Subject: Movable lift assist for panel handling

Hello,

Our warehouses sort coated, airtight panels by hand, and too many people hurt their backs doing it. Please design a column-mounted lift assist arm with a suction frame. It carries the weight while one person guides the panel. We expect to take 80 a year. It should be a middle-priced machine: sound, but not a showpiece.

It must lift 150 kg. Full panels measure 1.5 x 0.9 m. Half panels measure 0.8 x 0.9 m and weigh up to 75 kg. The pallets stand all round the machine, 1.5 to 3.2 m from its centre. Panels are picked up from 150 mm above the floor and stacked up to 1.4 m. We want at least 20 m/min with a full load, no more than 60 N to keep it swinging, and the operator's hands always between 0.8 and 1.8 m above the floor.

The machine moves to another bay every few weeks, so nothing may be bolted to the floor. It may cover 1.6 x 1.6 m and stand under a 3.0 m ceiling. Our truck carries 2 t on forks of 120 x 45 mm at 650 mm centres. Each bay is dry and indoors, and has one 230 V, 16 A single-phase socket but no compressed air.

It must not tip with a quarter more than the rated load at any reach, nor in a sudden stop. The load may move only while somebody holds the machine, and must halt within 100 mm of a stop. If the mains fail, the panel must stay up for ten minutes and people must be warned.

The builder is a steel fabrication shop. Nothing longer than 1 m fits on its mill, and there is money for special tooling on only a very few parts.

Regards,
Warehouse engineering

The designer's answer:

**1. What the rope and the floor have to carry**

The panel weighs 150 kg and I allow 34 kg for the tool, so the rope carries 184 x 9.81 = 1.8 kN. With the arms' own weight, that bends the elbow with 3.3 kN m and the column with 8 kN m at full stretch. The elbow's stops end the reach at 3.25 m, where the column sees 1.8 x 3.25 + 1.4 = 7.3 kN m, but I size it for the 8. A sudden stop is worse: I estimate a peak of 2.6 kN in the rope after the stop button and 3.0 kN after an amplifier trip.

**2. Reaching near and far pallets by hand**

A single jib with a trolley would carry the lifting gear out to 3.2 m, where its weight helps to tip the machine; a rope led from the column over the trolley, with its end at the hook, would raise or lower it at every move along the jib. Two links fold instead. I make them 1,940 and 1,720 mm, 3,660 in all. At 3.2 m the elbow is still bent by 58 degrees, so the operator can push the load outward as well as sideways. At 1.5 m it is bent by 132 degrees; the stops allow 55 to 150, to one side only. One pin serves for both: the outer arm's lower wing plate meets it with its flank at 150 and with a horn at 55. Straight, the arm would reach 3.66 m, where the base tips at 3.15 kN, hardly more than the 3.0 kN of a trip.

Neither pivot is driven. A phenolic plug under disc springs drags on each with up to about 40 N m, against drift. At full drag, swinging costs 40 / 1.5 = 27 N at the nearest pallet, before rolling friction. Pulling the load straight outward at 3.2 m turns the elbow by 1.13 rad and the column pivot by 0.52 rad for each metre, so it costs 40 x 1.65 = 66 N. That is too much, so the fitter eases each plug by its set screw to 30 N m: 30 x 1.65 = 50 N.

**3. Standing free on 1.6 m**

Outriggers would leave the permitted square, so weight must do the work. The feet stand 670 mm from the centre. Without ballast, base, column and compressor weigh about 700 kg; 700 x 9.81 x 0.67 = 4.6 kN m would face 2.2 x 2.58 = 5.7 kN m from a quarter more than the rated load at 3.25 m, and the machine would fall. Eight 60 kg concrete slabs and six 57 kg steel plates add 820 kg. More steel lies in front, against the compressor at the back. Stops on the floor plate keep the stacks from sliding on the truck. The pockets are 150 x 70 inside, at 650 centres.

**4. Holding 8 kN m at the column**

Two bearings 120 mm apart in a head would each see 8 / 0.12 = 67 kN. I put one self-aligning bearing on top and two cam rollers 0.59 m lower, so the horizontal force is only 13.5 kN. The rollers stand 52 degrees to each side of the boom, so that both stay pressed when the elbow is folded. Their eccentric collars level the arm.

The rollers run on the column itself, a 270 x 10 pipe in S355. A 168 x 10 pipe would lean 4.4 times as much. In work a roller carries up to about 12 kN, which presses the track with some 700 MPa. That is past first yield, so the track must run in during the proof test.

**5. Arms that bend and twist**

The inner arm is a 100 x 120 x 5 box in S355. Braces shorten its free length, and where they end it sees about 75 MPa. With the elbow square the outer arm twists it, so a bulkhead and a 15 mm cap keep its ends square.

The outer arm is a 50 x 100 x 5 box. Its top wing plate tapers out at 1,000 mm, where the payload adds only 1.47 kN x 0.72 m / 32 cm³ = 33 MPa at the weld's end. The stop's horn on the lower plate is 60 wide and 6 thick; a load swung 10 degrees against it bends it with 0.31 kN x 1.72 m / 0.143 m x 0.073 m / 3.6 cm³ = 76 MPa.

The elbow turns on two 32013 tapered bearings in a turned cartridge. This goes in after welding, so heat cannot spoil the seats. The 42CrMo4 spindle, 65 mm with a 25 mm bore, bends with 3.3 kN m / 26.4 cm³ = 125 MPa, and its shoulders have 1.5 mm root radii.

**6. A hook that stays level while the arm swings**

A rope led round the outside of the elbow would change length with every swing. Mine runs under one sheave, up through the hollow spindle, over a second sheave and down at a third.

**7. Lifting from one socket**

An air balancer at 6 bar needs 3,000 mm² of piston; at 20 m/min it would draw about 420 l/min of free air on top of the suction. I choose a servo rope hoist.

- Needed: 1.8 kN x 0.06 m = 108 N m at the drum, about 115 with sheave friction.
- Given: 3.18 N m x 50 x 0.9 = 143 N m, with a 160 N m peak. The brake holds 3.2 x 50 = 160 N m.
- Speed: 3,000 / 50 = 60 rpm on a 120 mm pitch circle gives 22.6 m/min.

The drive rocks in its bearing against a load cell, which weighs the load. When the rope goes slack, a spring pushes the drive back and a proximity switch reports it. A gate led by the drum's groove lays the rope.

**8. Keeping hold of the panel**

Sixteen 78 mm cups hold with 16 x 3,960 mm² x 0.06 MPa = 3.8 kN, 2.6 times the payload. They span 1,363 x 812 mm. Ball valves shut off the outer eight for half panels.

The compressor rides on the base. Its 100 l receiver and the ejector's check valve are the reserve, and a warning unit has its own battery and horn. The air valve stays on grip without current.

**9. Hands and stops**

The handlebars reach from 175 below the beam to 660 above it, so there is a grip at about 0.9 m for the lowest panel and 1.6 m for the highest. Each bar is insulated and serves as the electrode of a touch switch; without a hand, nothing lifts. Either of two relays brings the drive to a controlled stop.

**10. Cables and hoses**

Mains and air rise inside the column to a collector, so the arm can turn endlessly. Only 24 V and air go past the hoist. They loop under the elbow, run through the outer arm and coil round the rope to a slip ring.

**11. Making 80 a year**

- Frames and arms: sawn tube and laser-cut plate, welded in jigs.
- Column: its hand hole is a ring of drilled holes, as the pipe is too long for the mill.
- Spindles, drum, cartridge: turned. Hoist centre: sand-cast, then milled.
- The two hoist covers: the only mouldings. Control head: printed nylon.
- Gaps at the head, the hoist, the two upper sheaves and the hanger: 2 mm of room, packed with shims.
- Bought: motor, reducer, bearings, rollers, collector, compressor, cups, valves, clamps.

**12. Assembly and service**

1. Weld the lower frame, load the ballast, bolt on the top frame and skirts.
2. Bolt on the column; fit its spindle and collector.
3. Lower the inner arm on, tighten the locknut and level it by the rollers.
4. Bed the elbow cartridge; fit the outer arm and sheaves.
5. Build the hoist and bolt it to the head.
6. Thread the rope up from the tool end and clamp it on the drum.
7. Mount the compressor and switch box, hang the tool and wind the rope on; set limits and drag; proof-test at 125 % with the overload stop set aside.

The collector is changed through a hatch. The elbow has a grease nipple.

**13. Check against the brief**

- 150 kg: drive torque met, 143 N m against 115; the structure awaits the proof test.
- 1.5 to 3.2 m: met, 0.97 to 3.25 m, where the elbow stop that tipping calls for ends the reach.
- 0.15 to 1.4 m: met, cups from the floor to 1.56 m.
- 20 m/min loaded: met, 22.6.
- 60 N to swing: to be tested. Full drag would exceed it at 3.2 m, so the plugs are set to 30 N m, which leaves 10 N there for rolling friction.
- Hands at 0.8 to 1.8 m: met on the bars and at the push buttons, missed at the stop button and the keys. With bars 80 mm shorter, the upper push buttons would be at 0.75 m for the lowest panel; they are at 0.83 m, and when they pass 1.8 m the lower ones are at 1.23 m. But the tool travels 1.25 m, and takes the stop button from 0.71 to 1.96 m and the keys on the control head from 0.66 to 1.91 m. Each pair of push buttons needs its own stop button and re-arming key; their place clear of the grips, and a way for both stop circuits past the tee clamps into the head, have to be worked out.
- Panel sizes: met; all sixteen cups span 1,363 x 812 mm on 1,500 x 900, the inner eight cups span 693 x 812 mm on 800 x 900.
- 1.6 m square: met, 1.42 m over the feet. 3.0 m ceiling: met, 2.72 m.
- 2 t truck: to be tested. My first estimate was 1,480 kg, but the 1,520 kg of section 3 leave out arms, hoist and tool; with them it is about 1,700. Its centre lies about 0.7 m out on the forks, so the truck's load chart decides. Rated at 0.5 m, with the axle 0.4 m behind the forks' face, it would allow 2,000 x 0.9 / 1.1 = 1,640 kg; compressor and tool, about 100 kg, therefore travel separately: the tool is set down and unpinned, and the truck lifts the compressor off in slings. That leaves 1,600 kg, only 40 below a guessed limit, so the machine's true weight must be checked against the chart.
- One socket: to be tested. 2,800 W / 230 V = 12.2 A, but the power factor adds to that, and the compressor draws more at starting. 16 A are enough only at a joint power factor of 2,800 / 3,680 = 0.76 or more, to be worked out from the data sheets; if it is lower, an interlock must keep the compressor off during a lift.
- Tipping: to be tested. At full stretch and 1,700 kg the base would tip at about 3.15 kN. That clears the 2.2 kN of the overload, but the 3.0 kN trip only barely. So the horn keeps the elbow bent by 55 degrees or more, to one side only: the reach ends at 3.25 m, and the base tips at 3.15 x 2.99 / 2.58 = 3.65 kN. At 1,480 kg it would tip near 3.1 kN, so the first machine is weighed and pull-tested before release.
- Movement only while held: to be tested for the lift, missed by the arms, which have no lock. Let go at 0.5 m/s at 3.2 m, the 184 kg carry 23 J, and the drag of 30 / 3.2 = 9.4 N stops them only after some 2.4 m, or less with rolling friction. The arms also drift once the column leans by 30 / 7,300 = 0.4 %, so the feet must level it in each bay. Each pivot needs a brake that opens only while a hand is on a bar; its torque has to be worked out.
- Halt within 100 mm: to be tested for the lift; I estimate 60 mm, and up to 75 after a trip. Missed by the arms, which need the same pivot brakes, opened only while no stop is pressed.
- Ten minutes' hold and warning: to be tested for a mains failure; I estimate 20 minutes. Missed with a torn hose: the reserve is not on the tool, so only the check valve is left. A vacuum tank must go on the tool, between check valve and cups; the leak has to be measured first, as it sets the tank's size, and the tank's weight adds to the tool's 34 kg.
- Mill and tooling: met, the longest milled piece is the 268 mm hoist casting; besides the welding jigs, only its pattern and the two covers' moulds are special.
- Middle price: not costed; bought parts and shop hours have to be priced first.

One more weak spot is the sheave slot in the boom cap, whose corners see an estimated 195 MPa. Their fatigue life has to be worked out from the yearly number of lifts, which the buyer must still give; if it is too short, the cap must be thicker. Another is the roller track: with the elbow at its 55-degree stop the load leans about 24 degrees off the boom, and an amplifier trip can press one roller with (3.0 x 3.25 + 1.4) / 0.59 x sin 76° / sin 104° = 19 kN. That makes 700 x √(19 / 12) = 880 MPa, above the 820 to which S355 runs in, but that limit is for repeated rolling, and a trip is rare. So the track is inspected after the stop tests; if it is dented, a band of harder steel must go under the rollers.

**14. A panel on one hose, a stop button out of reach, and arms that coast**

The model that follows has neither the vacuum tank, nor the stop buttons and keys on the bars, nor the pivot brakes. All three hold up the release; the truck's load chart only has to be checked before the first move.

design.py (build123d, millimetres) builds the pieces and their assembly, and ends with product, the parts list, where each made piece names the folder of its shop programs. Its other words: bodies: what moves as one, the first standing still; joins: how the copies of a body hold; joints: a tree, each at 0 in the pose drawn; stops: copies that meet at the end of a range; couples: gears, screws, belts and cables; springs: their two ends; cables: drawn only; order: each copy with the way it comes from, and how far; show: about six seconds of the product at work; carries: the load of its use; yearly: how many are made in a year; spec: the ratings, loads, sizes and flows of such a product; drives: what moves each axis; tools: tool points with their payload; unit: two parts of one bought reducer or screw. Part 1 of 6:

FILE: design.py
"""Column-mounted lift assist: a two-link jib swung by hand, a servo rope hoist and a suction frame, on a ballasted base."""

import math
from collections import defaultdict, namedtuple
from contextlib import contextmanager
from functools import cache

from build123d import *


# ---------------------------------------------------------------- axes and pose
INNER_LINK, OUTER_LINK = 1940, 1720
SLEW, ELBOW_ANGLE, TOOL_HEADING = 240, 72.5, 43
ELBOW_LEAST, ELBOW_SWING = 55, 150  # from straight, to one side only: at 55 the reach ends at 3.25 m
TOOL_Z = 1458  # the gripper beam's centre
LIFT_STROKE, LIFT_ABOVE = 3350, 300  # what the drum stores; on this column the cups reach the floor 1260 down
PAYLOAD = 150  # at the cups; with the tool the rope carries 1.8 kN, the elbow 3.3 kN m and the column 7.3, though it is sized for 8

# ---------------------------------------------------------------- base
BASE, RAIL, RAIL_WALL, RAIL_R = 1400, 60, 5, 8
BASE_LOW, BASE_TOP = 100, 370
RAIL_AT, BAY, CROSS_AT = (BASE - RAIL) / 2, BASE - 2 * RAIL, 340
LEG = BASE_TOP - RAIL - BASE_LOW
POST, POST_LENGTH = 40, LEG - RAIL
PAD, PAD_T = 2 * CROSS_AT - RAIL, 20
STUB = RAIL_AT - CROSS_AT - RAIL
POCKET_W, POCKET_H, POCKET_LENGTH, POCKET_AT = 160, 80, 1380, 325
FLOOR, FLOOR_T = 1270, 12
# The base would tip at 3.65 kN in the rope at full reach, twice the rated pull; the brake slips at 3.15 kN.
# From full speed, the stop button's ramp peaks at 2.6 kN, and a trip of the amplifier, which the brake catches within 30 ms, at 3.0.
BALLAST, BALLAST_T, BALLAST_AT, BALLAST_PLATE_T = 600, 70, 305, 20  # the stacks end at least 18 under the top frame
BALLAST_PLATES = {-1: 2, 1: 1}  # steel plates under each front and each rear stack: more in front, against the compressor
BALLAST_STOP, BALLAST_PLAY = (50, 10, 170), 5
FOOT_PLATE_T, FOOT_D, FOOT_H, FOOT_STEM = 20, 80, 20, 120
SKIRT_T, SKIRT_LOW, SKIRT_HIGH, SKIRT_PITCH = 2, 105, 360, 310
SKIRT_ROWS = (BASE_LOW + RAIL / 2, BASE_TOP - RAIL / 2)
RING_AT = 600
RAIL_SLEEVE, EARTH_STUD_AT, EARTH_FLANGE, LUG_T, LUG_LENGTH, LUG_BARREL, LOCK_WASHER_T = (28, 5), (590, CROSS_AT + 12), 1.5, 0.8, 16, 4.5, 0.6
TANK_X, TANK_Y, TANK_Z, TANK_D, TANK_LENGTH, TANK_LEGS, TANK_BOLTS = -120, 480, 277, 370, 1150, 400, 95
SADDLE = TANK_Z + TANK_D / 2 + 55
BEARER_W, BEARER_T, BEARER_LENGTH = 70, 8, 370
PLUG_AT = (RAIL_AT - 5, -70, BASE_TOP + 28)
MAST, MAST_WALL, MAST_R, MAST_LENGTH, MAST_X = 30, 2, 4, 650, 520
ISOLATOR_W, ISOLATOR_DEPTH, ISOLATOR_H, ISOLATOR_Z, ISOLATOR_SCREWS = 115, 120, 245, 895, 90

# ---------------------------------------------------------------- column and its pivot
COLUMN_D, COLUMN_WALL, COLUMN_TOP = 270, 10, 2300
SOLE_R, SOLE_T, SOLE_BOLTS = 325, 15, 230
COLUMN_LOW = BASE_TOP + SOLE_T
GUSSET_H, GUSSET_W, GUSSET_T, GUSSET_LAND = 440, 178, 10, 12
INLET_ANGLE, INLET_HEIGHTS, SOLE_EARTH_AT = 120, (200, 280), (200, 76)
HAND_HOLE, HAND_HOLE_Z, HATCH_H, HATCH_ARC, HATCH_T, HATCH_SCREWS = 130, 2040, 180, 72, 2, 78  # the collector is changed through it
CAP_T, CAP_TOP, CAP_BOLTS, CAP_RECESS, CAP_BEVEL = 20, 2284, 86, 212, 4  # the cap stands on the pipe's sawn end, so nothing has to fit the raw bore
CAP_LOW = CAP_TOP - CAP_T
FLANGE_T, PIVOT_FLANGE, PIVOT_SPIGOT, SPIGOT_H = 20, 208, 80, 5
PIVOT_BEARING = (40, 80, 28)  # BS2-2208-2RS, sealed and greased for life: bore, outside, width
COLLECTOR_D, COLLECTOR_H, COLLECTOR_SCREWS, COLLECTOR_SHAFT, COLLECTOR_FLATS = 56, 110, 34, 20, 16
# A drag brake at each pivot: a dry plug, pressed on the spindle's flange with up to 2 kN by disc springs under a set screw, gives up to about 40 N m; the fitter eases it to 30.
DRAG_D, DRAG_LENGTH, DRAG_AT, DRAG_SCREW, DISC_STACK = 17, 16, 62, 20, (8.2, 16, 8)

# ---------------------------------------------------------------- inner arm: x along it, heights from its underside
BOOM_LOW, BOOM_W, BOOM_H, BOOM_WALL, BOOM_R = 2312, 100, 120, 5, 10
BOOM_TOP, BOOM_START, BOOM_END = BOOM_LOW + BOOM_H, 80, INNER_LINK + 70
HEAD_BACK, BLOCK_H, LID_T, CHEEK_T = -150, 40, 20, 5
SHIM_T = 2  # each fork is this much wider than what goes into it, and is packed on one side with a shim of 0.5 to 3 to suit
HEAD_SIDES = (SHIM_T - BOOM_W / 2, BOOM_W / 2)  # the milled faces of pivot block and head cover
HOIST_BOLTS_X = -135
BLOCK_SCREWS, LID_SCREWS = [(58, 17), (-58, 17)], [(40, 110)]
HOIST_BOLTS = [(HOIST_BOLTS_X, BLOCK_SCREWS[0][1]), (HOIST_BOLTS_X, LID_SCREWS[0][1])]
BOOM_BOLTS, CHEEK_SPACER = [(207, 21), (207, 99)], (255, -12)
RETAINER_SCREWS, DRIVER_SCREWS = 38, [(-48, -10), (-48, 10)]
LID_OUTLETS, JUNCTION_X = [(-20, 38), (-20, -38)], -78
# A bulkhead at each end keeps the tube square under the elbow's torque.
BULKHEAD_X, BULKHEAD_T, ROPE_WINDOW, ROPE_WINDOW_Z, BULKHEAD_PLAY = BOOM_START + 6, 10, (64, 30), 70, 1.5
BOOM_CAP, BOOM_CAP_T, SHEAVE_SLOT, SHEAVE_SLOT_R, SLOT_COVER, SLOT_COVER_SCREWS = (110, 154), 15, (24, 110), 10, (66, 116, 2), 24
STRUT_X, STRUT_DEPTH, STRUT_TOP_BOLT, STRUT_BOLTS = 188, 60, -47, (-480, -514, -548)
YOKE_LOW, YOKE_T, YOKE_IN, YOKE_OUT, YOKE_SPAN, YOKE_NOSE = 1695, 20, 140, 198, 88, 228
STRAP_T, STRAP_OUT, STRAP_SCREWS, STRAP_SCREW_R = 6, 174, 82, 158
# Inch cam followers CFE 2 1/2 with straight, uncrowned tyres: the worst 12 kN press the pipe with 700 MPa, under the 820 to which S355 runs in.
ROLLER_D, ROLLER_H, ROLLER_PLATE, ROLLER_STUD, ROLLER_PITCH = 63.5, 38.1, 43, (25.4, 57.2), 25.4 / 14  # 1-14 UNS
# Each stud turns in its eccentric collar by 0.76 toward the pipe or away, which levels the arm and takes up wear; the nut clamps the setting
ROLLER_COLLAR, ROLLER_THROW, ROLLER_HOLE = (34.9, 28.6), 0.76, 35
ROLLER_WASHER, ROLLER_WASHER_ROOM, ROLLER_NUT = (50, 16), (37.5, 10), (38.1, 13.9)  # the washer is hollowed for the collar's end
ROLLER_AT, ROLLER_ANGLE = (COLUMN_D + ROLLER_D) / 2, 52  # with the elbow folded and the drive's peak in the rope, the load leans 49 degrees off the boom
GUARD_POST, GUARD_GAP = (6.4, 16, 40), 4  # a post fills each nip between roller and column
BRACE_ANGLE, BRACE_W, BRACE_HOLE, BRACE_PITCH, BRACE_HOLES, BRACE_FIRST = 34, 90, 38, 110, 7, (902, -65)
BRACE_PAD, BRACE_HEEL, BRACE_KNEE = (840, 1053, 110), (165, -585), -440
BRACE_SPACERS, SPACER_TUBE = [(984, -12), (684, -233), (498, -356)], (20, 4)
CLIP_XS, CLIP_Y, CLIP_WAY, CLIP_H = (190, 350, 560, 715, 900, 1055), 10, 14, 13
WAY_IN, WAY_OUT, WAY_Y, WAY_D, SOCKET_X = 1200, 1692, 22, 25, 1145

# ---------------------------------------------------------------- elbow and outer arm
ELBOW_PAD_D, ELBOW_PAD_T, ELBOW_PAD_TAIL, ELBOW_BOLTS, ELBOW_SPIGOT, ELBOW_FLANGE_T, ROPE_BORE = 140, 20, 180, 54, 50, 30, 25
ELBOW_BEARING, ELBOW_SEAL, ELBOW_ROOT_R = (65, 100, 23), (75, 100, 10), 1.5  # 32013, DIN 3760
SPINDLE_LOW = BOOM_TOP + ELBOW_PAD_T
HOUSING_D, HOUSING_H, HOUSING_LOW, HOUSING_WAIST = 114, 124, SPINDLE_LOW + ELBOW_FLANGE_T + 2, 91
ELBOW_SLEEVE_D, ELBOW_SLEEVE_PLAY, NIPPLE_AT = 140, 0.4, -46  # the play is turned in: the wing plates' welds close most of it at both ends
CONE_LOW, CONE_HIGH = 12, 87  # the two bearings, from the housing's underside
JIB_W, JIB_H, JIB_WALL, JIB_R, JIB_START, JIB_END = 50, 100, 5, 8, ELBOW_SLEEVE_D / 2 + 2, 1615
WING_T, WING_D, WING_LENGTH, WING_PLAY = 6, 160, 330, 0.3  # the play is round the sleeve, whose outside is turned to h8
WING_TAIL, WING_TAIL_W = 1000, 16  # on the tension side the weld runs out where a rated lift raises the tube's stress by only 33 MPa
ELBOW_SLEEVE_H = JIB_H + 2 * WING_T + 6  # it stands proud of the top wing, as a land for the weld
JIB_LOW = HOUSING_LOW + WING_T
JIB_WAYS, JIB_WAY_D = (400, 1430), 25
STOP_D, STOP_H = 32, 40
DRAG_BLOCK, DRAG_BLOCK_X = (50, 50, 30), ELBOW_PAD_D / 2 + 2  # tapped while it is loose, and so wide that the two welds along its sides stay 19 from the thread
WING_NORMAL = math.degrees(math.atan2(JIB_W / 2, WING_LENGTH) + math.acos(WING_D / 2 / math.hypot(WING_LENGTH, JIB_W / 2)))
STOP_AT = (WING_D + STOP_D) / 2 / math.cos(math.radians(WING_NORMAL + ELBOW_SWING - 180))
HORN_W, HORN_END = 60, 165  # on the lower wing plate: it meets the same pin when the elbow is least bent
HORN_AT = 180 - ELBOW_LEAST + math.degrees(math.asin((HORN_W + STOP_D) / 2 / STOP_AT))
CROWN_T, CROWN_SCREW_R, CROWN_SCREW_ANGLES = 8, (HOUSING_D + ELBOW_SLEEVE_D) / 4, (60, 120, 240, 300)
ROPE_D, SHEAVE_PITCH, SHEAVE_D, SHEAVE_W, SHEAVE_BEARING, AXLE_COLLAR = 4.8, 90, 100, 20, (17, 40, 12), 22  # 6203
CIRCLIP, CIRCLIP_GROOVE, AXLE_WASHER = (34.7, 42.5, 1.75), 1.85, (9, 28, 3)  # DIN 472, DIN 440
SHEAVE_R, ROPE_GUARD_R, PIN_D = SHEAVE_PITCH / 2, SHEAVE_D / 2 + 4.5, 6  # a pin at each sheave keeps a slack rope in its groove
LOW_SHEAVE_Z, CROWN_SHEAVE_H, TIP_SHEAVE_H = BOOM_LOW + BOOM_H / 2, 55, 66
TIP_BACK, TIP_FRONT, TIP_PLATE_T, TIP_PLATE_BACK, TIP_CLIP = -190, 25, 8, -105, -92
WEAR_D, WEAR_BORE, WEAR_CLIP, WEAR_GROOVE = 12, 7, (11.5, 15, 1), 1.1  # DIN 471

# ---------------------------------------------------------------- hoist: x forward, y up, z along the drum away from the motor
HOIST_X, HOIST_Z = -225, 2452
CASE_HALF, CASE_TOP, CASE_LOW, CASE_R, CASE_WALL = 105, 86, -182, 15, 3
FRAME_IN = BOOM_W / 2 + CHEEK_T
FRAME_END = FRAME_IN + SHIM_T
CASTING_T, CASTING_DRAFT, END_PLATE_T = 22, 1.5, 15
CASTING_OUT = -FRAME_IN - CASTING_T
FRAME_BOLTS = [(x - HOIST_X, BOOM_LOW + z - HOIST_Z) for x, z in HOIST_BOLTS]
TIE_BOLTS, TIE_D = [(-x, y) for x, y in FRAME_BOLTS], 16
MOTOR_COVER_ROWS = [(0, 105, 86, -182), (28, 104.5, 85.5, -181.5), (110, 98, 84, -170), (222, 62, 82, -156)]  # from the casting: half width, top, bottom
MOTOR_COVER_LENGTH, DRUM_COVER_LENGTH, COVER_DRAFT = 230, 160, 0.7
MOTOR_COVER_SCREWS, MOTOR_COVER_CHANNELS = [(80, 61), (-80, 61), (46, -167), (-46, -167)], (45, 135, 270, 270)
DRUM_COVER_SCREWS = [(60, 10), (-60, 10), (0, -135)]
VENT_ROWS, VENT_PITCH, VENT_COLUMNS, VENT_SIZE = 12, 13, (34, 76), (34, 5)
GLAND_XS = (24, -24)
# the drive
ROCK_BEARING, SMALL_BEARING = (120, 150, 16), (20, 42, 12)  # 61824, 6004
ROCK, SLEEVE_BORE, SLEEVE_COLLAR, SLEEVE_BOLTS = 1.5, 92, (128, 6), 53
RING_SCREWS = [(84 * math.cos(math.radians(a)), 84 * math.sin(math.radians(a))) for a in (40, 140, 220, 320)]
REDUCER_RATIO, REDUCER_D, REDUCER_FLANGE, REDUCER_FACE, REDUCER_PILOT, REDUCER_BOLTS, MOTOR_FACE = 50, 90, (-61, -53), 36, 32, 25, -118
REDUCER_SEAMS = [(68, -94), (68, -72), *((REDUCER_D, z) for z in (-40, -28, -16, -4))]  # diameter and place of the joints between its rings
MOTOR_FRAME, MOTOR_LENGTH, MOTOR_BOLTS, MOTOR_SHAFT, MOTOR_END_BELL, MOTOR_RIBS = 70, 170, 37.5, (14, 30), 14, 17
DRUM_PITCH_D, DRUM_D, DRUM_LAND, DRUM_BORE, GROOVE_LEAD, GROOVE_FLOOR = 120, 119, 114, 96, 6, 2.8
DRUM_BACK, GROOVE_START, DRUM_FRONT, WRAPS = -52, -38, 48, 10
GATE_Z, GATE_W, GATE_X, GATE_Y, GATE_RAILS, RAIL_D, RAIL_SEAT = 22, 22, (-27, 46), (-96, -63), [(-15, -86), (22, -86)], 8, 5
# The rope comes with its thimble swaged on and proof-loaded; its plain, fused end is threaded up from the tool, through both wear rings, and clamped on the drum's land.
# At the lower limit 2.3 wraps stay on, and leave the clamp 0.4 kN; it holds 1.5 kN.
ROPE_CLAMP_T, ROPE_CLAMP_FRONT, ROPE_CLAMP_PITCH, ROPE_CLAMP_SCREW_Z = 9, GROOVE_START - 0.5, 16, DRUM_BACK + 4  # the pitch of its three screws is in degrees
CLAMPED_Z, CLAMP_GROOVE, ROPE_SQUEEZE = -42, 5, 0.5
KEEPER_T, KEEPER_TOP, KEEPER_SCREWS, KEEPER_RING_Y = TIP_PLATE_T, -48, (-84, 6), -61.5
LIMIT_AT, SENSOR_LENGTH = (51, -72), 45
ARM_T, ARM_W, ARM_LENGTH, CELL_Y = 10, 20, 122, -112
ARM_Z = CASTING_OUT - SLEEVE_COLLAR[1] - ARM_T
CELL_D, CELL_H, LOAD_PIN, LOAD_PIN_BASE = 20, 14, 16, 3
CELL_X = ARM_W / 2 + LOAD_PIN + LOAD_PIN_BASE + CELL_H
ARM_STOP = -ARM_W / 2 * math.cos(math.radians(ROCK)) - ARM_LENGTH * math.sin(math.radians(ROCK))
FORK_X, FORK_Y, FORK_T, FORK_SCREWS = (-28, 58), (-142, -126, -100), 22, [(-19, -133), (49, -133)]
CASTING_EARTH = (-92, 12)
WINDOW_AT, WINDOW = (0, -156), (76, 24)
BOARD_POSTS, CARRIER_GAP, CARRIER_T, BOARD_GAP = [(x, y) for x in (-72, 72) for y in (-76, -120)], 32, 2, 55
CARRIER_Z = CASTING_OUT - CARRIER_GAP - CARRIER_T
LOGIC_BOARD, LOGIC_Y, BOARD_T = (156, 80), -88, 1.6
LOGIC_PLUGS = {"24 V": (-60, 30), "lower limit": (-60, 5), "load cell": (-60, -12), "upper limit": (-8, -31), "amplifier": (-38, -26), "signal": (18, -19), "slack": (62, -10), "fan": (62, 15)}
AMPLIFIER, AMPLIFIER_AT = (124, 80, 45), (0, -92)
SUPPLY, SUPPLY_AT = (28, 79, 51), (64, 5)
MAINS_FILTER, MAINS_FILTER_AT = (28, 64, 40), (-64, 5)
FAN, FAN_T, FAN_SCREWS, FAN_WAY, FAN_X, FAN_RISE = 60, 10, 25, 52, -84, 38  # it blows from slots in the cover's back along the amplifier's ribs to the vents
INLET_SLOTS, INLET_PITCH, INLET_SIZE = 6, 9, (50, 5)
RESISTOR, RESISTOR_AT = (100, 30, 15), (-15, -108)

# ---------------------------------------------------------------- tool: x along the beam, the operator at -y, z from the beam's centre
PROFILE, BEAM_LENGTH, MEMBER_LENGTH, MEMBER_XS = 40, 1340, 780, (-585, -250, 250, 585)
SLOT, SLOT_LIP, SLOT_DEPTH, PROFILE_CORE = 8.2, 4.3, 12.25, 6.8  # slot 8 profile
ANGLE_T, ANGLE_LEG, ANGLE_HOLE, BEAM_ANGLE_W, BEAM_SCREWS, SIDE_ANGLE_W = 3, 38, 20, 70, 22, 56
CUP_PLATE_T, CUP_PLATE, CUP_TAB, CUP_TAB_CROWN, CUP_PITCH, CUP_INSET = 4, (150, 34), (48, 48), (36, 7), 115, 27
CUP_PLATE_Z = -1.5 * PROFILE - 2 * CUP_PLATE_T
CUP_ROW = MEMBER_LENGTH / 2 + CUP_PLATE_T - CUP_INSET
STEM_AF, STEM_BODY, STEM_THREAD, VALVE_LENGTH, CUP_D, CUP_H, FITTING_H = 22, 32, 15, 56, 78, 44, 18
LEVER_SCREW = [(15, 4, 9), (24, 6, 3)]  # shank and head: start, diameter, length
G_QUARTER, G_EIGHTH = (13.16, 1.337), (9.73, 0.907)  # ISO 228 pipe threads: diameter, pitch
MANIFOLD, MANIFOLD_X, MANIFOLD_PITCH, MANIFOLD_BORE_Z, MANIFOLD_SCREWS = (170, 25, 40), -128, 18, 18, 55
TRIM_WEIGHT, TRIM_Y = (PROFILE, 145, 25), 305  # they slide in the slots until the tool hangs level against its handlebars
HANGER_W, HANGER_H, HANGER_T, HANGER_SCREWS = 60, 36, 4, 16
HANGER_TOP = PROFILE / 2 + HANGER_H
STUD_TOP, STUD_AF = 98, 35
STUD_SCREW, STUD_SCREW_SEAT, STUD_PINS, STUD_PIN_DEPTH = 16, (26, 17), 14.2, 10
HUB_W, HUB_R, HUB_Y, HUB_LOW, HUB_TOP, HUB_BOSS = 70, 3, (-33, 67), 143, 227, 60
HUB_Z = (HUB_LOW + HUB_TOP) / 2
SWIVEL_SCREWS, SENSOR_EARS, SENSOR_SCREWS, PLATE_SCREWS = 26, (12, 34), (48, 16), 20
GRIP_PLATE, GRIP_PLATE_Y = (262, 64, 10), -100
BAR_D, BAR_WALL, BAR_X, BAR_Y, BAR_LOW, BAR_TOP, TIE_T = 30, 2, 100, -520, -175, 660, 4
CLAMP_D, CLAMP_SCREWS, CLAMP_FLANGE = 42, 22, (60, 8)
BOX, BOX_ZS, BOX_SCREWS, BOX_Y, BAR_SLEEVE = 68, (-92, 480), 22, (30, -8, -30), (5.3, 8, BAR_D)
STRAP_ZS = (118, 242, 320, 430)
# Each bar is, over its whole length, the electrode of a touch switch, whose metal foot reaches it through the box strip: without a hand on a bar, the lift stands still.
# Polyamide tee clamps and tube inserts insulate the bars from the tool and from each other
HAND_SENSOR, HAND_SENSOR_SCREWS, INSERT_HEAD = (20, 30, 13), [(5, 9), (-5, -9)], 2
SWIVEL_D, SWIVEL_FLANGE, SWIVEL_NECK, SWIVEL_TOP, SHELL_SCREWS = 100, 26, 52, 318, 45.5
SWIVEL_BEARING, SWIVEL_BEARING_ZS, SWIVEL_WAIST = (20, 42, 15), (240, 302), 36  # two 32004, back to back and packed with grease: the lower carries the load, the pair its tilt
SLIP_RING_D, SLIP_RING_TOP, SHANK_D, CLEVIS_LOW, CLEVIS_TOP, CLEVIS_D = 62, 362, 25, 420, 476, 40
CLEVIS_FLATS, CLEVIS_SLOT, CLEVIS_ROOT, ROPE_PIN_Z, ROPE_PIN_D, THIMBLE_H = 32, 12, 434, 456, 16, 85
SHELL_Y, SHELL_WALL, SHELL_POSTS = -10, 2.5, [(x, y) for x in (-47, 47) for y in (-57, 37)]
CHIN_ROWS = [(253, 112, 126, 30), (262, 126, 135, 30), (275, 130, 138, 30)]  # height, width, depth, corner radius
BAND_ROWS = [(275, 134, 142, 26), (281, 138, 146, 26), (332, 138, 146, 26), (338, 134, 142, 26)]
HOOD_ROWS = [(338, 130, 138, 30), (358, 126, 134, 31), (376, 117, 125, 33), (389, 104, 113, 34), (397, 88, 98, 34), (400, 72, 84, 32)]
HOOD_RIM, HOOD_BROW = [(387, 107, 116, 34), (395, 104, 113, 34)], (40, 374, 386)  # the brow over the stop button: half its span, height of its ends and of its crest
FASCIA_Y = SHELL_Y - BAND_ROWS[1][2] / 2
DISPLAY, DISPLAY_Z, KEY_X, KEY_Z, STOP_BUTTON_Z, STOP_BUTTON_Y = (36, 28), 305, 33, 308, 364, -80
DISPLAY_PLAY = 0.4  # on each side, in the printed and painted window; the bezel covers it
HANDLE_BOARD, HANDLE_BOARD_Y, HANDLE_BOARD_LOW = (88, 56), -46, 281.5
HANDLE_PLUGS = {"slip ring": (-28, 28), "stop": (28, 28), "force sensor": (-14, -28), "signal box": (14, -28), "display": (0, -4), "left key": (-33, -1), "right key": (33, -1)}
VALVE_PLATE_X, VALVE_PLATE_Z, VALVE_PLATE_T = (-50, 128), (148, 335), 3
AIR_UNITS = {"Ejector": ((92, 275), (64, 100, 30)), "Air valve": ((-5, 308), (76, 30, 26)), "Vacuum switch": ((-28, 253), (40, 62, 26)),
             "Signal box": ((24, 252), (52, 54, 22)), "Vacuum filter": ((98, 168), (50, 40, 44))}  # centre x, z; width, height, depth
ALARM_T, ALARM_HORN, ALARM_HATCH = 28, (28, 13), (32, 22, -16)  # on the vacuum switch, behind the head: depth; size and height of the horn and of the cell's hatch
BRANCH_AT, BRANCH_TILT, BRANCH_ON_BEAM, BRANCH_T, BRANCH_SPREAD, VALVE_PLATE_WAY = (125, 62), 15, {-1: 460, 1: 610}, 19, 0.25, (54, 204)
COIL_R, CORD_R, HOSE_D, CORD_D = 58, 42, 10, 6

# ---------------------------------------------------------------- shared features
UP, DOWN, RIGHT, LEFT, BACK, FRONT = (0, 0, 1), (0, 0, -1), (1, 0, 0), (-1, 0, 0), (0, 1, 0), (0, -1, 0)
STANDING = (Align.CENTER, Align.CENTER, Align.MIN)
CUT = Mode.SUBTRACT
PITCH = {3: 0.5, 4: 0.7, 5: 0.8, 6: 1, 8: 1.25, 10: 1.5, 12: 1.75, 16: 2, 20: 2.5}
CLEAR = {3: 3.4, 4: 4.5, 5: 5.5, 6: 6.6, 8: 9, 10: 11, 12: 13.5, 16: 17.5, 20: 22}
Bore = namedtuple("Bore", "at along d depth blind pitch sink ream", defaults=(False, 0, 0, False))


def tapped(at, along, d, depth, blind=True, pitch=None):
    return Bore(at, along, d, depth, blind, pitch or PITCH[d])


def core_size(hole):
    """The drill for a hole, and how deep its full diameter goes."""
    return (round(hole.d - hole.pitch + 0.001, 1), hole.depth + 3 * hole.pitch * hole.blind) if hole.pitch else (hole.d, hole.depth)


def polar(r, angle, *z):
    return (r * math.cos(math.radians(angle)), r * math.sin(math.radians(angle)), *z)


def bolt_circle(r, count, start=0):
    return [polar(r, start + 360 * k / count) for k in range(count)]


def corners(x, y):
    return [(a * x, b * y) for a in (-1, 1) for b in (-1, 1)]


def rod(at, along, d, length, mode=Mode.ADD):
    with Locations(Plane(at, z_dir=along)):
        Cylinder(d / 2, length, align=STANDING, mode=mode)


def block(xs, ys, zs, r=0, mode=Mode.ADD):
    """A block between two values on each axis, with upright corners of radius r."""
    with BuildSketch(Plane.XY.offset(min(zs))) as plan:
        with Locations((sum(xs) / 2, sum(ys) / 2)):
            size = abs(xs[1] - xs[0]), abs(ys[1] - ys[0])
            RectangleRounded(*size, r) if r else Rectangle(*size)
    extrude(plan.sketch, abs(zs[1] - zs[0]), mode=mode)


def hexagon(flats, z0, z1, mode=Mode.ADD):
    with BuildSketch(Plane.XY.offset(z0)) as plan:
        RegularPolygon(flats / 2, 6, major_radius=False)
    extrude(plan.sketch, z1 - z0, mode=mode)


def outline(points, r=0):
    """A polygon as a sketch of its own, with its corners rounded."""
    area = sum(a[0] * b[1] - b[0] * a[1] for a, b in zip(points, [*points[1:], points[0]]))
    with BuildSketch() as shape:
        Polygon(*(points if area > 0 else points[::-1]), align=None)
        if r:
            fillet(shape.vertices(), r)
    return shape.sketch


def pierce(points, d):
    with Locations(*points):
        Circle(d / 2, mode=CUT)


def drill(holes):
    for hole in holes:
        plane, (d, depth) = Plane(hole.at, z_dir=hole.along), core_size(hole)
        rod(hole.at, hole.along, hole.d, hole.depth, CUT)
        if hole.blind:
            rod(hole.at, hole.along, d, depth, CUT)
        if hole.blind and not hole.ream:
            with Locations(plane.offset(depth)):
                Cone(d / 2, 0, 0.3 * d, align=STANDING, mode=CUT)
        if hole.sink:
            with Locations(plane):
                Cone(hole.sink / 2, 0, hole.sink / 2, align=STANDING, mode=CUT)


def stepped(z, *steps, edge=0.5, bore=False):
    """The (diameter, z) corners of a row of (diameter, length) steps from z up. Open edges are chamfered; a step with a third item is a relief groove."""
    points, s = [], -1 if bore else 1
    for k, (d, length, *relief) in enumerate(steps):
        opens = [not relief and (n is None or len(n) == 2 and s * (d - n[0]) > 2 * edge) for n in (steps[k - 1] if k else None, steps[k + 1] if k + 1 < len(steps) else None)]
        points += [(d - 2 * s * edge, z), (d, z + edge)] if opens[0] and edge else [(d, z)]
        z += length
        points += [(d, z - edge), (d - 2 * s * edge, z)] if opens[1] and edge else [(d, z)]
    return [p for k, p in enumerate(points) if not k or p != points[k - 1]]


def turn(outer, inner=None, mode=Mode.ADD, plane=Plane.XZ):
    """Revolves what lies between two lines of (diameter, z) corners."""
    inner = inner or [(0, outer[0][1]), (0, outer[-1][1])]
    points = [(d / 2, z) for d, z in [*outer, *inner[::-1]]]
    with BuildSketch(plane) as half:
        add(outline([p for k, p in enumerate(points) if p != points[k - 1]]))
    revolve(half.sketch, Axis(plane.origin, plane.y_dir), mode=mode)


def bush(outer, inner=None):
    with BuildPart() as part:
        turn(outer, inner)
    return part.part


def ring(bore, d, z0, z1, mode=Mode.ADD):
    turn([(d, z0), (d, z1)], [(bore, z0), (bore, z1)], mode)


def box_tube(w, h, wall, r, x0, x1):
    with BuildSketch(Plane.YZ.offset(x0)) as section:
        RectangleRounded(w, h, r)
        RectangleRounded(w - 2 * wall, h - 2 * wall, r - wall, mode=CUT)
    extrude(section.sketch, x1 - x0)


def bent(t, width, base, flange):
    """A sheet folded once, inside radius t: the base sketch lies on z = 0 from y = 2 t on, the flange sketch stands on y = 0 from z = 2 t up."""
    extrude(base, t)
    extrude(Plane.XZ * flange, -t)
    with BuildSketch(Plane.YZ) as knee:
        with Locations((2 * t, 2 * t)):
            Circle(2 * t)
            Circle(t, mode=CUT)
        Rectangle(2 * t, 2 * t, align=Align.MIN, mode=Mode.INTERSECT)
    extrude(knee.sketch, width / 2, both=True)


def leg(t, width, length, r, holes, d):
    """One leg of a folded bracket, from its bend to its rounded end."""
    with BuildSketch() as shape:
        with Locations((0, (length + 2 * t) / 2)):
            Rectangle(width, length - 2 * t)
        fillet(shape.vertices().group_by(Axis.Y)[-1], r)
        pierce(holes, d)
    return shape.sketch


# ================================================================ standard parts
CAP_HEAD = {3: 5.5, 4: 7, 5: 8.5, 6: 10, 8: 13, 10: 16, 12: 18, 16: 24}
BUTTON_HEAD = {4: 7.6, 5: 9.5, 6: 10.5, 8: 14}
KEY = {3: 2.5, 4: 3, 5: 4, 6: 5, 8: 6, 10: 8, 12: 10, 16: 14}
HEXAGON = {5: (8, 3.5, 4.7), 8: (13, 5.3, 6.8), 10: (16, 6.4, 8.4), 12: (18, 7.5, 10.8), 16: (24, 10, 14.8), 20: (30, 12.5, 18)}  # flats, bolt head, nut
WASHER = {8: (8.4, 16, 1.6), 10: (10.5, 20, 2), 12: (13, 24, 2.5), 16: (17, 30, 3), 20: (21, 37, 3)}


@cache
def make_cap_screw(d, length):
    with BuildPart() as screw:
        turn([(d - 0.9, -length), (d, 0.45 - length), (d, 0), (CAP_HEAD[d], 0), (CAP_HEAD[d], 0.9 * d), (CAP_HEAD[d] - 0.2 * d, d)])
        hexagon(KEY[d], 0.45 * d, d, CUT)
    return screw.part


@cache
def make_button_screw(d, length):
    with BuildPart() as screw:
        with BuildSketch(Plane.XZ):
            with BuildLine():
                Polyline((0.4 * d, 0.55 * d), (0, 0.55 * d), (0, -length), (d / 2, -length), (d / 2, 0), (BUTTON_HEAD[d] / 2, 0), (BUTTON_HEAD[d] / 2, 0.08 * d))
                RadiusArc((BUTTON_HEAD[d] / 2, 0.08 * d), (0.4 * d, 0.55 * d), -1.1 * d)
            make_face()
        revolve(axis=Axis.Z)
        hexagon(0.6 * d, 0.2 * d, d, CUT)
    return screw.part


@cache
def make_sunk_screw(d, length):
    with BuildPart() as screw:
        turn([(d, -length), (d, -0.62 * d), (2.24 * d, 0)])
        hexagon(2 * d / 3, -0.36 * d, 0, CUT)
    return screw.part


@cache
def make_set_screw(d, length):
    with BuildPart() as screw:
        turn(stepped(-length, (d, length)))
        hexagon(d / 2, -0.39 * length, 0, CUT)
    return screw.part


@cache
def make_bolt(d, length):
    with BuildPart() as bolt:
        rod((0, 0, 0), DOWN, d, length)
        hexagon(HEXAGON[d][0], 0, HEXAGON[d][1])
    return bolt.part


@cache
def make_nut(d):
    with BuildPart() as nut:
        hexagon(HEXAGON[d][0], 0, HEXAGON[d][2])
        Hole(d / 2)
    return nut.part


@cache
def make_thin_nut(d):
    with BuildPart() as nut:
        hexagon(HEXAGON[d][0], 0, d / 2)
        Hole(d / 2)
    return nut.part


@cache
def make_lock_nut(d):
    with BuildPart() as nut:
        hexagon(HEXAGON[d][0], 0, HEXAGON[d][2])
        ring(0, 1.3 * d, 0, 1.2 * d)
        Hole(d / 2)
    return nut.part


@cache
def make_plain_ring(bore, d, height):
    with BuildPart() as part:
        ring(bore, d, 0, height)
    return part.part


def make_washer(d):
    return make_plain_ring(*WASHER[d])


@cache
def make_circlip():
    with BuildPart() as clip:
        ring(*CIRCLIP[:2], 0, CIRCLIP[2])
        block((0, CIRCLIP[1]), (-6, 6), (0, CIRCLIP[2]), mode=CUT)
    return clip.part


@cache
def make_shaft_circlip():
    bore, d, t = WEAR_CLIP
    with BuildPart() as clip:
        with BuildSketch():
            Circle(d / 2)
            with Locations((d / 2 - 0.5, 0)):
                RectangleRounded(4, 8, 1.2)
                Rectangle(6, 1.5, mode=CUT)
            pierce([(0, 0)], bore)
            pierce([(d / 2 - 0.2, y) for y in (-2.3, 2.3)], 1.7)
        extrude(amount=t)
    return clip.part


@cache
def make_spring_pin(length):
    return bush(stepped(-length / 2, (PIN_D, length)), [(PIN_D - 2.4, -length / 2), (PIN_D - 2.4, length / 2)])


@cache
def make_insert(d, length):
    with BuildPart() as insert:
        ring(d, d + 1, -length, 0)
    return insert.part


@cache
def make_standoff(length):
    """M4, tapped above and studded below."""
    with BuildPart() as post:
        hexagon(7, 0, length)
        rod((0, 0, 0), DOWN, 4, 8)
        rod((0, 0, length), DOWN, 4, 10, CUT)
    return post.part


@cache
def make_inner_ring(bore, d, width, corner=0):
    with BuildPart() as race:
        turn(stepped(0, (bore + 0.32 * (d - bore), width), edge=0), stepped(0, (bore, width), edge=corner, bore=True))
    return race.part


@cache
def make_outer_ring(bore, d, width):
    with BuildPart() as race:
        ring(bore + 0.32 * (d - bore) + 0.1, d, 0.3, width - 0.3)
        ring(d - 0.32 * (d - bore), d, 0, width)
    return race.part


@cache
def make_locknut(bore, d, height):
    with BuildPart() as nut:
        ring(bore, d, 0, height)
        with PolarLocations(d / 2, 4):
            Box(5, 6, height, align=STANDING, mode=CUT)
    return nut.part


@cache
def make_grease_nipple():
    """DIN 71412 A, M6."""
    with BuildPart() as nipple:
        turn([(6, -5.5), (6, 3), (4.6, 3), (4.6, 5.5), (6.5, 7), (6.5, 8), (4, 10.5)])
        hexagon(7, 0, 3)
    return nipple.part


@cache
def make_gland():
    with BuildPart() as gland:
        turn([(16, -8), (16, 5.5), (21, 5.5), (21, 19), (15, 25)])
        hexagon(19, 0, 3.5)
        rod((0, 0, -8), UP, 10.5, 33, CUT)
    return gland.part


@cache
def make_blanking_plug():
    with BuildPart() as plug:
        turn([(16, -8), (16, 0), (20, 0), (20, 3)])
        hexagon(8, -3, 3, CUT)
    return plug.part


@cache
def make_grommet(d, depth):
    with BuildPart() as grommet:
        turn([(d - 1, -depth - 2), (d + 1.6, -depth - 0.5), (d + 1.6, -depth), (d + 0.2, -depth), (d + 0.2, 0), (d + 5, 0), (d + 5, 1.5), (d + 2, 2.5)], [(d - 4, -depth - 2), (d - 4, 2.5)])
    return grommet.part


@cache
def make_tube_plug(w, h, wall, r):
    with BuildPart() as plug:
        block((-w / 2, w / 2), (-h / 2, h / 2), (0, 4), r)
        rib = wall - 0.04
        block((rib - w / 2, w / 2 - rib), (rib - h / 2, h / 2 - rib), (-12, 0), r - rib)
        block((wall + 2 - w / 2, w / 2 - wall - 2), (wall + 2 - h / 2, h / 2 - wall - 2), (-12, 0), 1, CUT)
    return plug.part


# ================================================================ base
SKIRT_XS = [k * SKIRT_PITCH for k in range(-2, 3)]
SKIRT_HOLES = [tapped((x, -RAIL / 2, 0), BACK, 5, RAIL_WALL, False) for x in SKIRT_XS]
LOWER_RAIL_HOLES = [*SKIRT_HOLES, Bore((0, 0, -RAIL / 2), UP, 18, RAIL_WALL)]
SIDE_RAIL_HOLES = [*SKIRT_HOLES, *(Bore((x, 0, s * RAIL / 2), (0, 0, -s), d, RAIL_WALL) for x in (-CROSS_AT, CROSS_AT) for s, d in ((-1, CLEAR[16]), (1, RAIL_SLEEVE[0] + 0.5)))]
VENT_HOLE = [Bore((0, 0, -RAIL / 2), UP, 6, RAIL_WALL)]
POST_HOLES = [tapped((POST_LENGTH, 0, 0), LEFT, 16, 34)]
FOOT_PLATE_HOLES = [tapped((0, 0, FOOT_PLATE_T), DOWN, 16, FOOT_PLATE_T, False)]
PAD_HOLES = [tapped((*p, PAD_T), DOWN, 20, PAD_T, False) for p in bolt_circle(SOLE_BOLTS, 6)]
BEARER_Y = CROSS_AT + BEARER_LENGTH / 2 - 20
BEARER_HOLES = [tapped((0, TANK_Y - BEARER_Y + y, BEARER_T), DOWN, 8, BEARER_T, False) for y in (-TANK_BOLTS, TANK_BOLTS)]
MAST_HOLES = [Bore((ISOLATOR_Z - BASE_TOP + z, 0, s * MAST / 2), (0, 0, -s), d, MAST_WALL) for z in (-ISOLATOR_SCREWS, ISOLATOR_SCREWS) for s, d in ((-1, CLEAR[6]), (1, CAP_HEAD[6] + 1.5))]


def frame_tube(length, holes, mitred=False):
    with BuildPart() as tube:
        box_tube(RAIL, RAIL, RAIL_WALL, RAIL_R, -length / 2, length / 2)
        for s in (-1, 1) if mitred else ():
            split(bisect_by=Plane((s * RAIL_AT, 0, 0), z_dir=(s, 1, 0)), keep=Keep.BOTTOM)
        drill(holes)
    return tube.part


@cache
def make_lower_rail():
    return frame_tube(BAY, LOWER_RAIL_HOLES)


@cache
def make_corner_leg():
    return frame_tube(LEG, [])


@cache
def make_end_rail():
    return frame_tube(BASE, SKIRT_HOLES, mitred=True)


@cache
def make_side_rail():
    return frame_tube(BASE, SIDE_RAIL_HOLES, mitred=True)


def spacer(tube, length):
    with BuildPart() as sleeve:
        ring(tube[0] - 2 * tube[1], tube[0], 0, length)
    return sleeve.part


@cache
def make_rail_sleeve():
    """Stands in the rail, so that the bolt does not crush it."""
    return spacer(RAIL_SLEEVE, RAIL - RAIL_WALL)


@cache
def make_earth_stud():
    return bush([(9, 0), (9, EARTH_FLANGE), (5, EARTH_FLANGE), (5, 12), (4, 12.5)])


@cache
def make_earth_lug():
    with BuildPart() as lug:
        with BuildSketch():
            Circle(5)
            Rectangle(LUG_LENGTH - 6, 4, align=(Align.MIN, Align.CENTER))
            pierce([(0, 0)], 5.3)
        extrude(amount=LUG_T)
        rod((LUG_LENGTH, 0, LUG_BARREL / 2 + 0.1), LEFT, LUG_BARREL, 8)
    return lug.part


@cache
def make_lock_washer():
    return bush([(10, 0), (10, LOCK_WASHER_T)], [(5.3, 0), (5.3, LOCK_WASHER_T)])


@cache
def make_cross_rail():
    return frame_tube(BAY, VENT_HOLE)


@cache
def make_pad_rail():
    return frame_tube(PAD, VENT_HOLE)


@cache
def make_stub_rail():
    return frame_tube(STUB, VENT_HOLE)


@cache
def make_fork_pocket():
    with BuildPart() as pocket:
        box_tube(POCKET_W, POCKET_H, RAIL_WALL, BOOM_R, -POCKET_LENGTH / 2, POCKET_LENGTH / 2)
    return pocket.part


@cache
def make_frame_post():
    with BuildPart() as post:
        block((0, POST_LENGTH), (-POST / 2, POST / 2), (-POST / 2, POST / 2))
        drill(POST_HOLES)
    return post.part


@cache
def make_foot_plate():
    with BuildPart() as plate:
        with BuildSketch():
            RectangleRounded(RAIL - 4, RAIL - 4, RAIL_R - 2)
        extrude(amount=FOOT_PLATE_T)
        drill(FOOT_PLATE_HOLES)
    return plate.part


@cache
def make_floor_plate():
    with BuildPart() as plate:
        with BuildSketch():
            RectangleRounded(FLOOR, FLOOR, 20)
            with Locations(*((x, y) for x in (-POCKET_AT, POCKET_AT) for y in (-400, 0, 400))):
                SlotOverall(120, 30, rotation=90, mode=CUT)  # slot welds onto the fork pockets
        extrude(amount=FLOOR_T)
    return plate.part


@cache
def make_column_pad():
    with BuildPart() as pad:
        with BuildSketch():
            RectangleRounded(PAD, PAD, 10)
        extrude(amount=PAD_T)
        drill(PAD_HOLES)
    return pad.part


@cache
def make_skirt():
    with BuildPart() as sheet:
        with BuildSketch():
            RectangleRounded(BASE, SKIRT_HIGH - SKIRT_LOW, 2)
            pierce([(x, z - (SKIRT_HIGH + SKIRT_LOW) / 2) for x in SKIRT_XS for z in SKIRT_ROWS], CLEAR[6])
        extrude(amount=SKIRT_T)
    return sheet.part


@cache
def make_compressor_bearer():
    with BuildPart() as bar:
        with BuildSketch():
            RectangleRounded(BEARER_W, BEARER_LENGTH, 5)
        extrude(amount=BEARER_T)
        drill(BEARER_HOLES)
    return bar.part


@cache
def make_switch_post():
    with BuildPart() as post:
        box_tube(MAST, MAST, MAST_WALL, MAST_R, 0, MAST_LENGTH)
        drill(MAST_HOLES)
    return post.part


@cache
def make_ballast_block():
    with BuildPart() as slab:
        Box(BALLAST, BALLAST, BALLAST_T, align=STANDING)
        chamfer(slab.edges().group_by(Axis.Z)[-1], 4)
    return slab.part


@cache
def make_ballast_plate():
    with BuildPart() as plate:
        with BuildSketch():
            RectangleRounded(BALLAST, BALLAST, 10)
        extrude(amount=BALLAST_PLATE_T)
    return plate.part


@cache
def make_ballast_stop():
    """Keeps its stack from sliding when the base is forked."""
    with BuildPart() as bar:
        Box(*BALLAST_STOP, align=STANDING)
    return bar.part


@cache
def make_foot_pad():
    with BuildPart() as pad:
        turn([(FOOT_D - 4, 0), (FOOT_D, 2), (FOOT_D, 9), (FOOT_D - 14, 14), (30, FOOT_H - 2), (24, FOOT_H)])
    return pad.part


@cache
def make_foot_stem():
    with BuildPart() as stem:
        rod((0, 0, FOOT_H), UP, 16, FOOT_STEM)
        hexagon(17, FOOT_H, FOOT_H + 8)
    return stem.part


@cache
def make_lashing_ring():
    with BuildPart() as eye:
        with Locations((0, 0, 9)):
            Torus(27, 7.5)
        block((-40, -14), (-15, 15), (0, 22), 5)
    return eye.part


@cache
def make_compressor_tank():
    """100 litre receiver on two legs, with the saddle for motor and pump."""
    with BuildPart() as tank:
        with BuildSketch(Plane.XZ):
            with Locations((0, TANK_Z)):
                RectangleRounded(TANK_LENGTH, TANK_D, 125)
            split(bisect_by=Plane.XZ.offset(-TANK_Z))
        revolve(axis=Axis((0, 0, TANK_Z), RIGHT))
        for x in (-TANK_LEGS, TANK_LEGS):
            block((x - 25, x + 25), (-115, 115), (0, 4), 5)
            block((x - 20, x + 20), (-75, 75), (4, 125), 8)
            for y in (-TANK_BOLTS, TANK_BOLTS):
                rod((x, y, 0), UP, CLEAR[8], 4, CUT)
        block((-270, 245), (-130, 130), (SADDLE - 8, SADDLE), 10)
        for x in (-250, 200):
            block((x - 20, x + 40), (-110, 110), (TANK_Z + 130, SADDLE - 8), 6)
            for dx, dz in corners(14, 13):
                rod((x + 10 + dx, -114, SADDLE - 36 + dz), BACK, 13, 228)
        block((-250, 200), (-106, 106), (TANK_Z + 130, SADDLE - 8))
        for s in (-1, 1):  # the seams of the dished ends
            with Locations(Plane((s * (TANK_LENGTH / 2 - 130), 0, TANK_Z), z_dir=RIGHT)):
                Torus(TANK_D / 2 - 2.5, 4)
        for x in (-450, 430):
            rod((x, 0, TANK_Z), UP, 24, TANK_D / 2 + 25)
    return tank.part


@cache
def make_compressor_motor():
    with BuildPart() as motor:
        block((115, 235), (-80, 70), (SADDLE, SADDLE + 20), 5)
        turn([(110, -125), (156, -110), (160, -70), (150, -70), (150, 80), (110, 100)], plane=Plane((175, 0, SADDLE + 90), z_dir=UP))
        with Locations(Plane((175, 5, SADDLE + 90), z_dir=BACK)):
            with PolarLocations(78, 16):
                Box(10, 4, 130)
        block((140, 210), (-40, 50), (SADDLE + 160, SADDLE + 195), 8)
    return motor.part


@cache
def make_compressor_pump():
    with BuildPart() as pump:
        block((-175, -35), (-95, 95), (SADDLE, SADDLE + 130), 25)
        block((-150, -60), (-75, 75), (SADDLE + 130, SADDLE + 270), 20)
        for z in range(145, 260, 16):
            block((-165, -45), (-90, 90), (SADDLE + z, SADDLE + z + 5), 25)
        rod((-105, -75, SADDLE + 245), FRONT, 70, 55)
    return pump.part


@cache
def make_belt_guard():
    with BuildPart() as guard:
        with BuildSketch(Plane.XZ.offset(-105)):
            add(outline([(-265, SADDLE), (275, SADDLE), (275, SADDLE + 190), (-90, SADDLE + 300), (-265, SADDLE + 290)], 70))
        extrude(amount=-60)
    return guard.part


@cache
def make_pressure_switch():
    with BuildPart() as switch:
        low = TANK_Z + TANK_D / 2 + 25
        rod((430, 0, low), UP, 20, 70)
        block((394, 466), (-35, 35), (low + 70, low + 155), 8)
        rod((430, 0, low + 35), FRONT, 16, 30)
        rod((430, -30, low + 35), FRONT, 42, 22)
    return switch.part


@cache
def make_air_regulator():
    with BuildPart() as regulator:
        low = TANK_Z + TANK_D / 2 + 25
        rod((-450, 0, low), UP, 18, 110)
        block((-520, -430), (-18, 18), (low + 45, low + 80), 5)
        rod((-500, 0, low - 5), UP, 34, 110)
        rod((-450, 0, low + 62), FRONT, 16, 40)
    return regulator.part


@cache
def make_switch_box():
    with BuildPart() as box:
        Box(ISOLATOR_W, ISOLATOR_DEPTH, ISOLATOR_H)
        fillet(box.edges(), 6)
        Box(ISOLATOR_W - 8, ISOLATOR_DEPTH - 8, ISOLATOR_H - 8, mode=CUT)
        for z in (-ISOLATOR_SCREWS, ISOLATOR_SCREWS):
            rod((-ISOLATOR_W / 2, 0, z), RIGHT, 14, 16)
            rod((-ISOLATOR_W / 2, 0, z), RIGHT, 6, 13, CUT)
        for x in (0, 34):
            rod((x, 25, -ISOLATOR_H / 2), DOWN, 22, 22)
        front = -ISOLATOR_DEPTH / 2
        with BuildSketch(Plane.XZ.offset(-front - 14)):  # the lid's seam
            Rectangle(ISOLATOR_W + 2, ISOLATOR_H + 2)
            RectangleRounded(ISOLATOR_W - 3, ISOLATOR_H - 3, 4.5, mode=CUT)
        extrude(amount=2, mode=CUT)
        with BuildSketch(Plane.XZ.offset(-front)):  # the flap over the fuses
            with Locations((0, 78)):
                RectangleRounded(ISOLATOR_W - 18, 52, 4)
        extrude(amount=3)
        for x, z in corners(ISOLATOR_W / 2 - 12, ISOLATOR_H / 2 - 12):
            rod((x, front, z), BACK, 9, 2, CUT)
            rod((x, front + 0.5, z), BACK, 7, 1.5)
        block((ISOLATOR_W / 2, ISOLATOR_W / 2 + 3), (front + 50, front + 62), (-22, 22))
    return box.part


@cache
def make_switch_knob():
    with BuildPart() as knob:
        rod((0, -ISOLATOR_DEPTH / 2, 10), FRONT, 46, 8)
        block((-21, 21), (-ISOLATOR_DEPTH / 2 - 26, -ISOLATOR_DEPTH / 2 - 8), (4, 16), 3)
    return knob.part


@cache
def make_power_socket():
    """IEC 60309 socket with the compressor's plug in it."""
    with BuildPart() as socket:
        y = -ISOLATOR_DEPTH / 2
        block((-32, 32), (y - 62, y), (-125, -70), 10)
        rod((-5, y - 62, -92), FRONT, 56, 8)
        turn([(22, -245), (36, -222), (52, -205), (56, -125)], plane=Plane((0, y - 32, 0), z_dir=FRONT, x_dir=RIGHT))
    return socket.part

@cache
def make_mains_plug():
    with BuildPart() as plug:
        turn([(20, 0), (30, 25), (50, 50), (50, 85), (55, 85), (55, 95), (44, 95), (44, 130)])
        block((-14, 14), (-28, 28), (45, 95), 4)
        rod((0, 0, 0), UP, 10.5, 20, CUT)
        rod((0, 0, 130), DOWN, 38, 30, CUT)
    return plug.part


# ================================================================ column
HAND_HOLE_AT = HAND_HOLE_Z - COLUMN_LOW
# the pipe is too long for the mill: the hand hole is a ring of overlapping 50 holes
HAND_HOLES = [Bore((COLUMN_D / 2, y, HAND_HOLE_AT + z), LEFT, 50, 30) for y, z in [(0, 0), *bolt_circle(HAND_HOLE / 2 - 25, 12)]]
COLUMN_HOLES = [*(tapped((COLUMN_D / 2, 0, z), LEFT, 16, COLUMN_WALL + 1, False, 1.5) for z in INLET_HEIGHTS),
                *(tapped((COLUMN_D / 2, 0, HAND_HOLE_AT + z), LEFT, 5, COLUMN_WALL + 1, False) for z in (-HATCH_SCREWS, HATCH_SCREWS))]
CAP_H = COLUMN_TOP - CAP_LOW
CAP_OUTER = [(COLUMN_D - 2 * CAP_BEVEL, 0), (COLUMN_D, CAP_BEVEL), (COLUMN_D, CAP_H - 1), (COLUMN_D - 2, CAP_H)]
CAP_INNER = stepped(0, (PIVOT_SPIGOT + 0.3, CAP_T), (CAP_RECESS, CAP_H - CAP_T), bore=True, edge=1)
CAP_HOLES = [tapped((*p, CAP_T), DOWN, 12, CAP_T, False) for p in bolt_circle(CAP_BOLTS, 6)]
PIVOT_SEAT = BOOM_LOW - CAP_TOP
PIVOT_OUTER = stepped(-SPIGOT_H, (PIVOT_SPIGOT, SPIGOT_H), (PIVOT_FLANGE, FLANGE_T), (50, PIVOT_SEAT - FLANGE_T), (PIVOT_BEARING[0] + 0.01, PIVOT_BEARING[2] - 2), (37.6, 3, "relief"), (40, 10))
PIVOT_INNER = stepped(-SPIGOT_H, (COLLECTOR_SHAFT + 2, PIVOT_OUTER[-1][1] + SPIGOT_H), bore=True)
PIVOT_HOLES = [*(Bore((*p, FLANGE_T), DOWN, CLEAR[12], FLANGE_T, sink=26.9) for p in bolt_circle(CAP_BOLTS, 6)),
               *(tapped((*p, -SPIGOT_H), UP, 4, 10) for p in bolt_circle(COLLECTOR_SCREWS, 3, 30))]
COLLECTOR_TOP = PIVOT_SEAT + BLOCK_H + 22


@cache
def make_column():
    with BuildPart() as pipe:
        ring(COLUMN_D - 2 * COLUMN_WALL, COLUMN_D, 0, CAP_LOW - COLUMN_LOW)
        drill(HAND_HOLES + COLUMN_HOLES)
    return pipe.part


@cache
def make_column_hatch():
    with BuildPart() as hatch:
        with BuildSketch(Plane.XY.offset(-HATCH_H / 2)):
            Circle(COLUMN_D / 2 + HATCH_T)
            pierce([(0, 0)], COLUMN_D)
            add(outline([(0, 0), polar(COLUMN_D, -HATCH_ARC / 2), polar(COLUMN_D, HATCH_ARC / 2)]), mode=Mode.INTERSECT)
        extrude(amount=HATCH_H)
        for z in (-HATCH_SCREWS, HATCH_SCREWS):
            rod((0, 0, z), RIGHT, CLEAR[5], COLUMN_D, CUT)
    return hatch.part


@cache
def make_sole_plate():
    with BuildPart() as plate:
        with BuildSketch() as plan:
            RegularPolygon(SOLE_R, 6, rotation=30)
            fillet(plan.vertices(), 15)
            pierce(bolt_circle(SOLE_BOLTS, 6), CLEAR[20])
            pierce([(0, 0)], 200)
        extrude(amount=SOLE_T)
    return plate.part


@cache
def make_gusset():
    with BuildPart() as gusset:
        with BuildSketch():
            add(outline([(0, 15), (15, 0), (GUSSET_W, 0), (GUSSET_W, GUSSET_LAND), (GUSSET_LAND, GUSSET_H), (0, GUSSET_H)]))
        extrude(amount=GUSSET_T)
    return gusset.part


@cache
def make_column_cap():
    """The spindle's flange lies in its recess; the butt weld fills the bevel, and is dressed flush."""
    with BuildPart() as cap:
        turn(CAP_OUTER, CAP_INNER)
        drill(CAP_HOLES)
    return cap.part


@cache
def make_column_spindle():
    with BuildPart() as spindle:
        turn(PIVOT_OUTER, PIVOT_INNER)
        drill(PIVOT_HOLES)
    return spindle.part


@cache
def make_collector_body():
    with BuildPart() as body:
        turn([(COLLECTOR_D, -SPIGOT_H - COLLECTOR_H), (COLLECTOR_D, -SPIGOT_H - 5), (78, -SPIGOT_H - 5), (78, -SPIGOT_H)])
        rod((0, 0, -SPIGOT_H), DOWN, COLLECTOR_SHAFT + 0.1, 10, CUT)
        rod((0, 0, -SPIGOT_H - 10), DOWN, 32.1, COLLECTOR_H - 20, CUT)
        drill([Bore((*p, -SPIGOT_H), DOWN, CLEAR[4], 5) for p in bolt_circle(COLLECTOR_SCREWS, 3, 30)])
    return body.part


@cache
def make_collector_shaft():
    with BuildPart() as shaft:
        turn([(32, 10.1 - SPIGOT_H - COLLECTOR_H), (32, -10.1 - SPIGOT_H), (COLLECTOR_SHAFT, -10.1 - SPIGOT_H), (COLLECTOR_SHAFT, COLLECTOR_TOP)])
        for s in (-1, 1):
            block((s * COLLECTOR_FLATS / 2, s * COLLECTOR_SHAFT), (-COLLECTOR_SHAFT, COLLECTOR_SHAFT), (PIVOT_SEAT + BLOCK_H - 3, COLLECTOR_TOP), mode=CUT)
    return shaft.part


DRAG_OUTER = stepped(0, (DRAG_D, DRAG_LENGTH))


@cache
def make_drag_plug():
    with BuildPart() as plug:
        turn(DRAG_OUTER)
    return plug.part


# ================================================================ inner arm
def side_taps(points, low, depth=19):
    return [tapped((x, y, z - low), way, 10, depth) for x, z in points for y, way in zip(HEAD_SIDES, (BACK, FRONT))]


def shim(xs, ys, screws, d):
    with BuildPart() as sheet:
        block(xs, ys, (0, SHIM_T), 2)
        drill([Bore((*p, 0), UP, CLEAR[d], SHIM_T) for p in screws])
    return sheet.part


def across_boom(points, *sizes, middle=BOOM_H / 2):
    """Holes in the near and in the far wall."""
    return [Bore((x, s * BOOM_W / 2, z - middle), (0, -s, 0), d, BOOM_WALL) for x, z in points for s, d in zip((-1, 1), sizes)]


BLOCK_LIP = PIVOT_BEARING[1] - 8
BLOCK_HOLES = [*side_taps([*BLOCK_SCREWS, HOIST_BOLTS[0]], 0),
               *(tapped((*p, 0), UP, 5, 8) for p in corners(RETAINER_SCREWS, RETAINER_SCREWS)),
               *(tapped((*p, BLOCK_H), DOWN, 5, 9) for p in DRIVER_SCREWS),
               tapped((DRAG_AT, 0, BLOCK_H), DOWN, DRAG_SCREW, 29), Bore((DRAG_AT, 0, BLOCK_H), DOWN, DRAG_D + 0.5, BLOCK_H)]
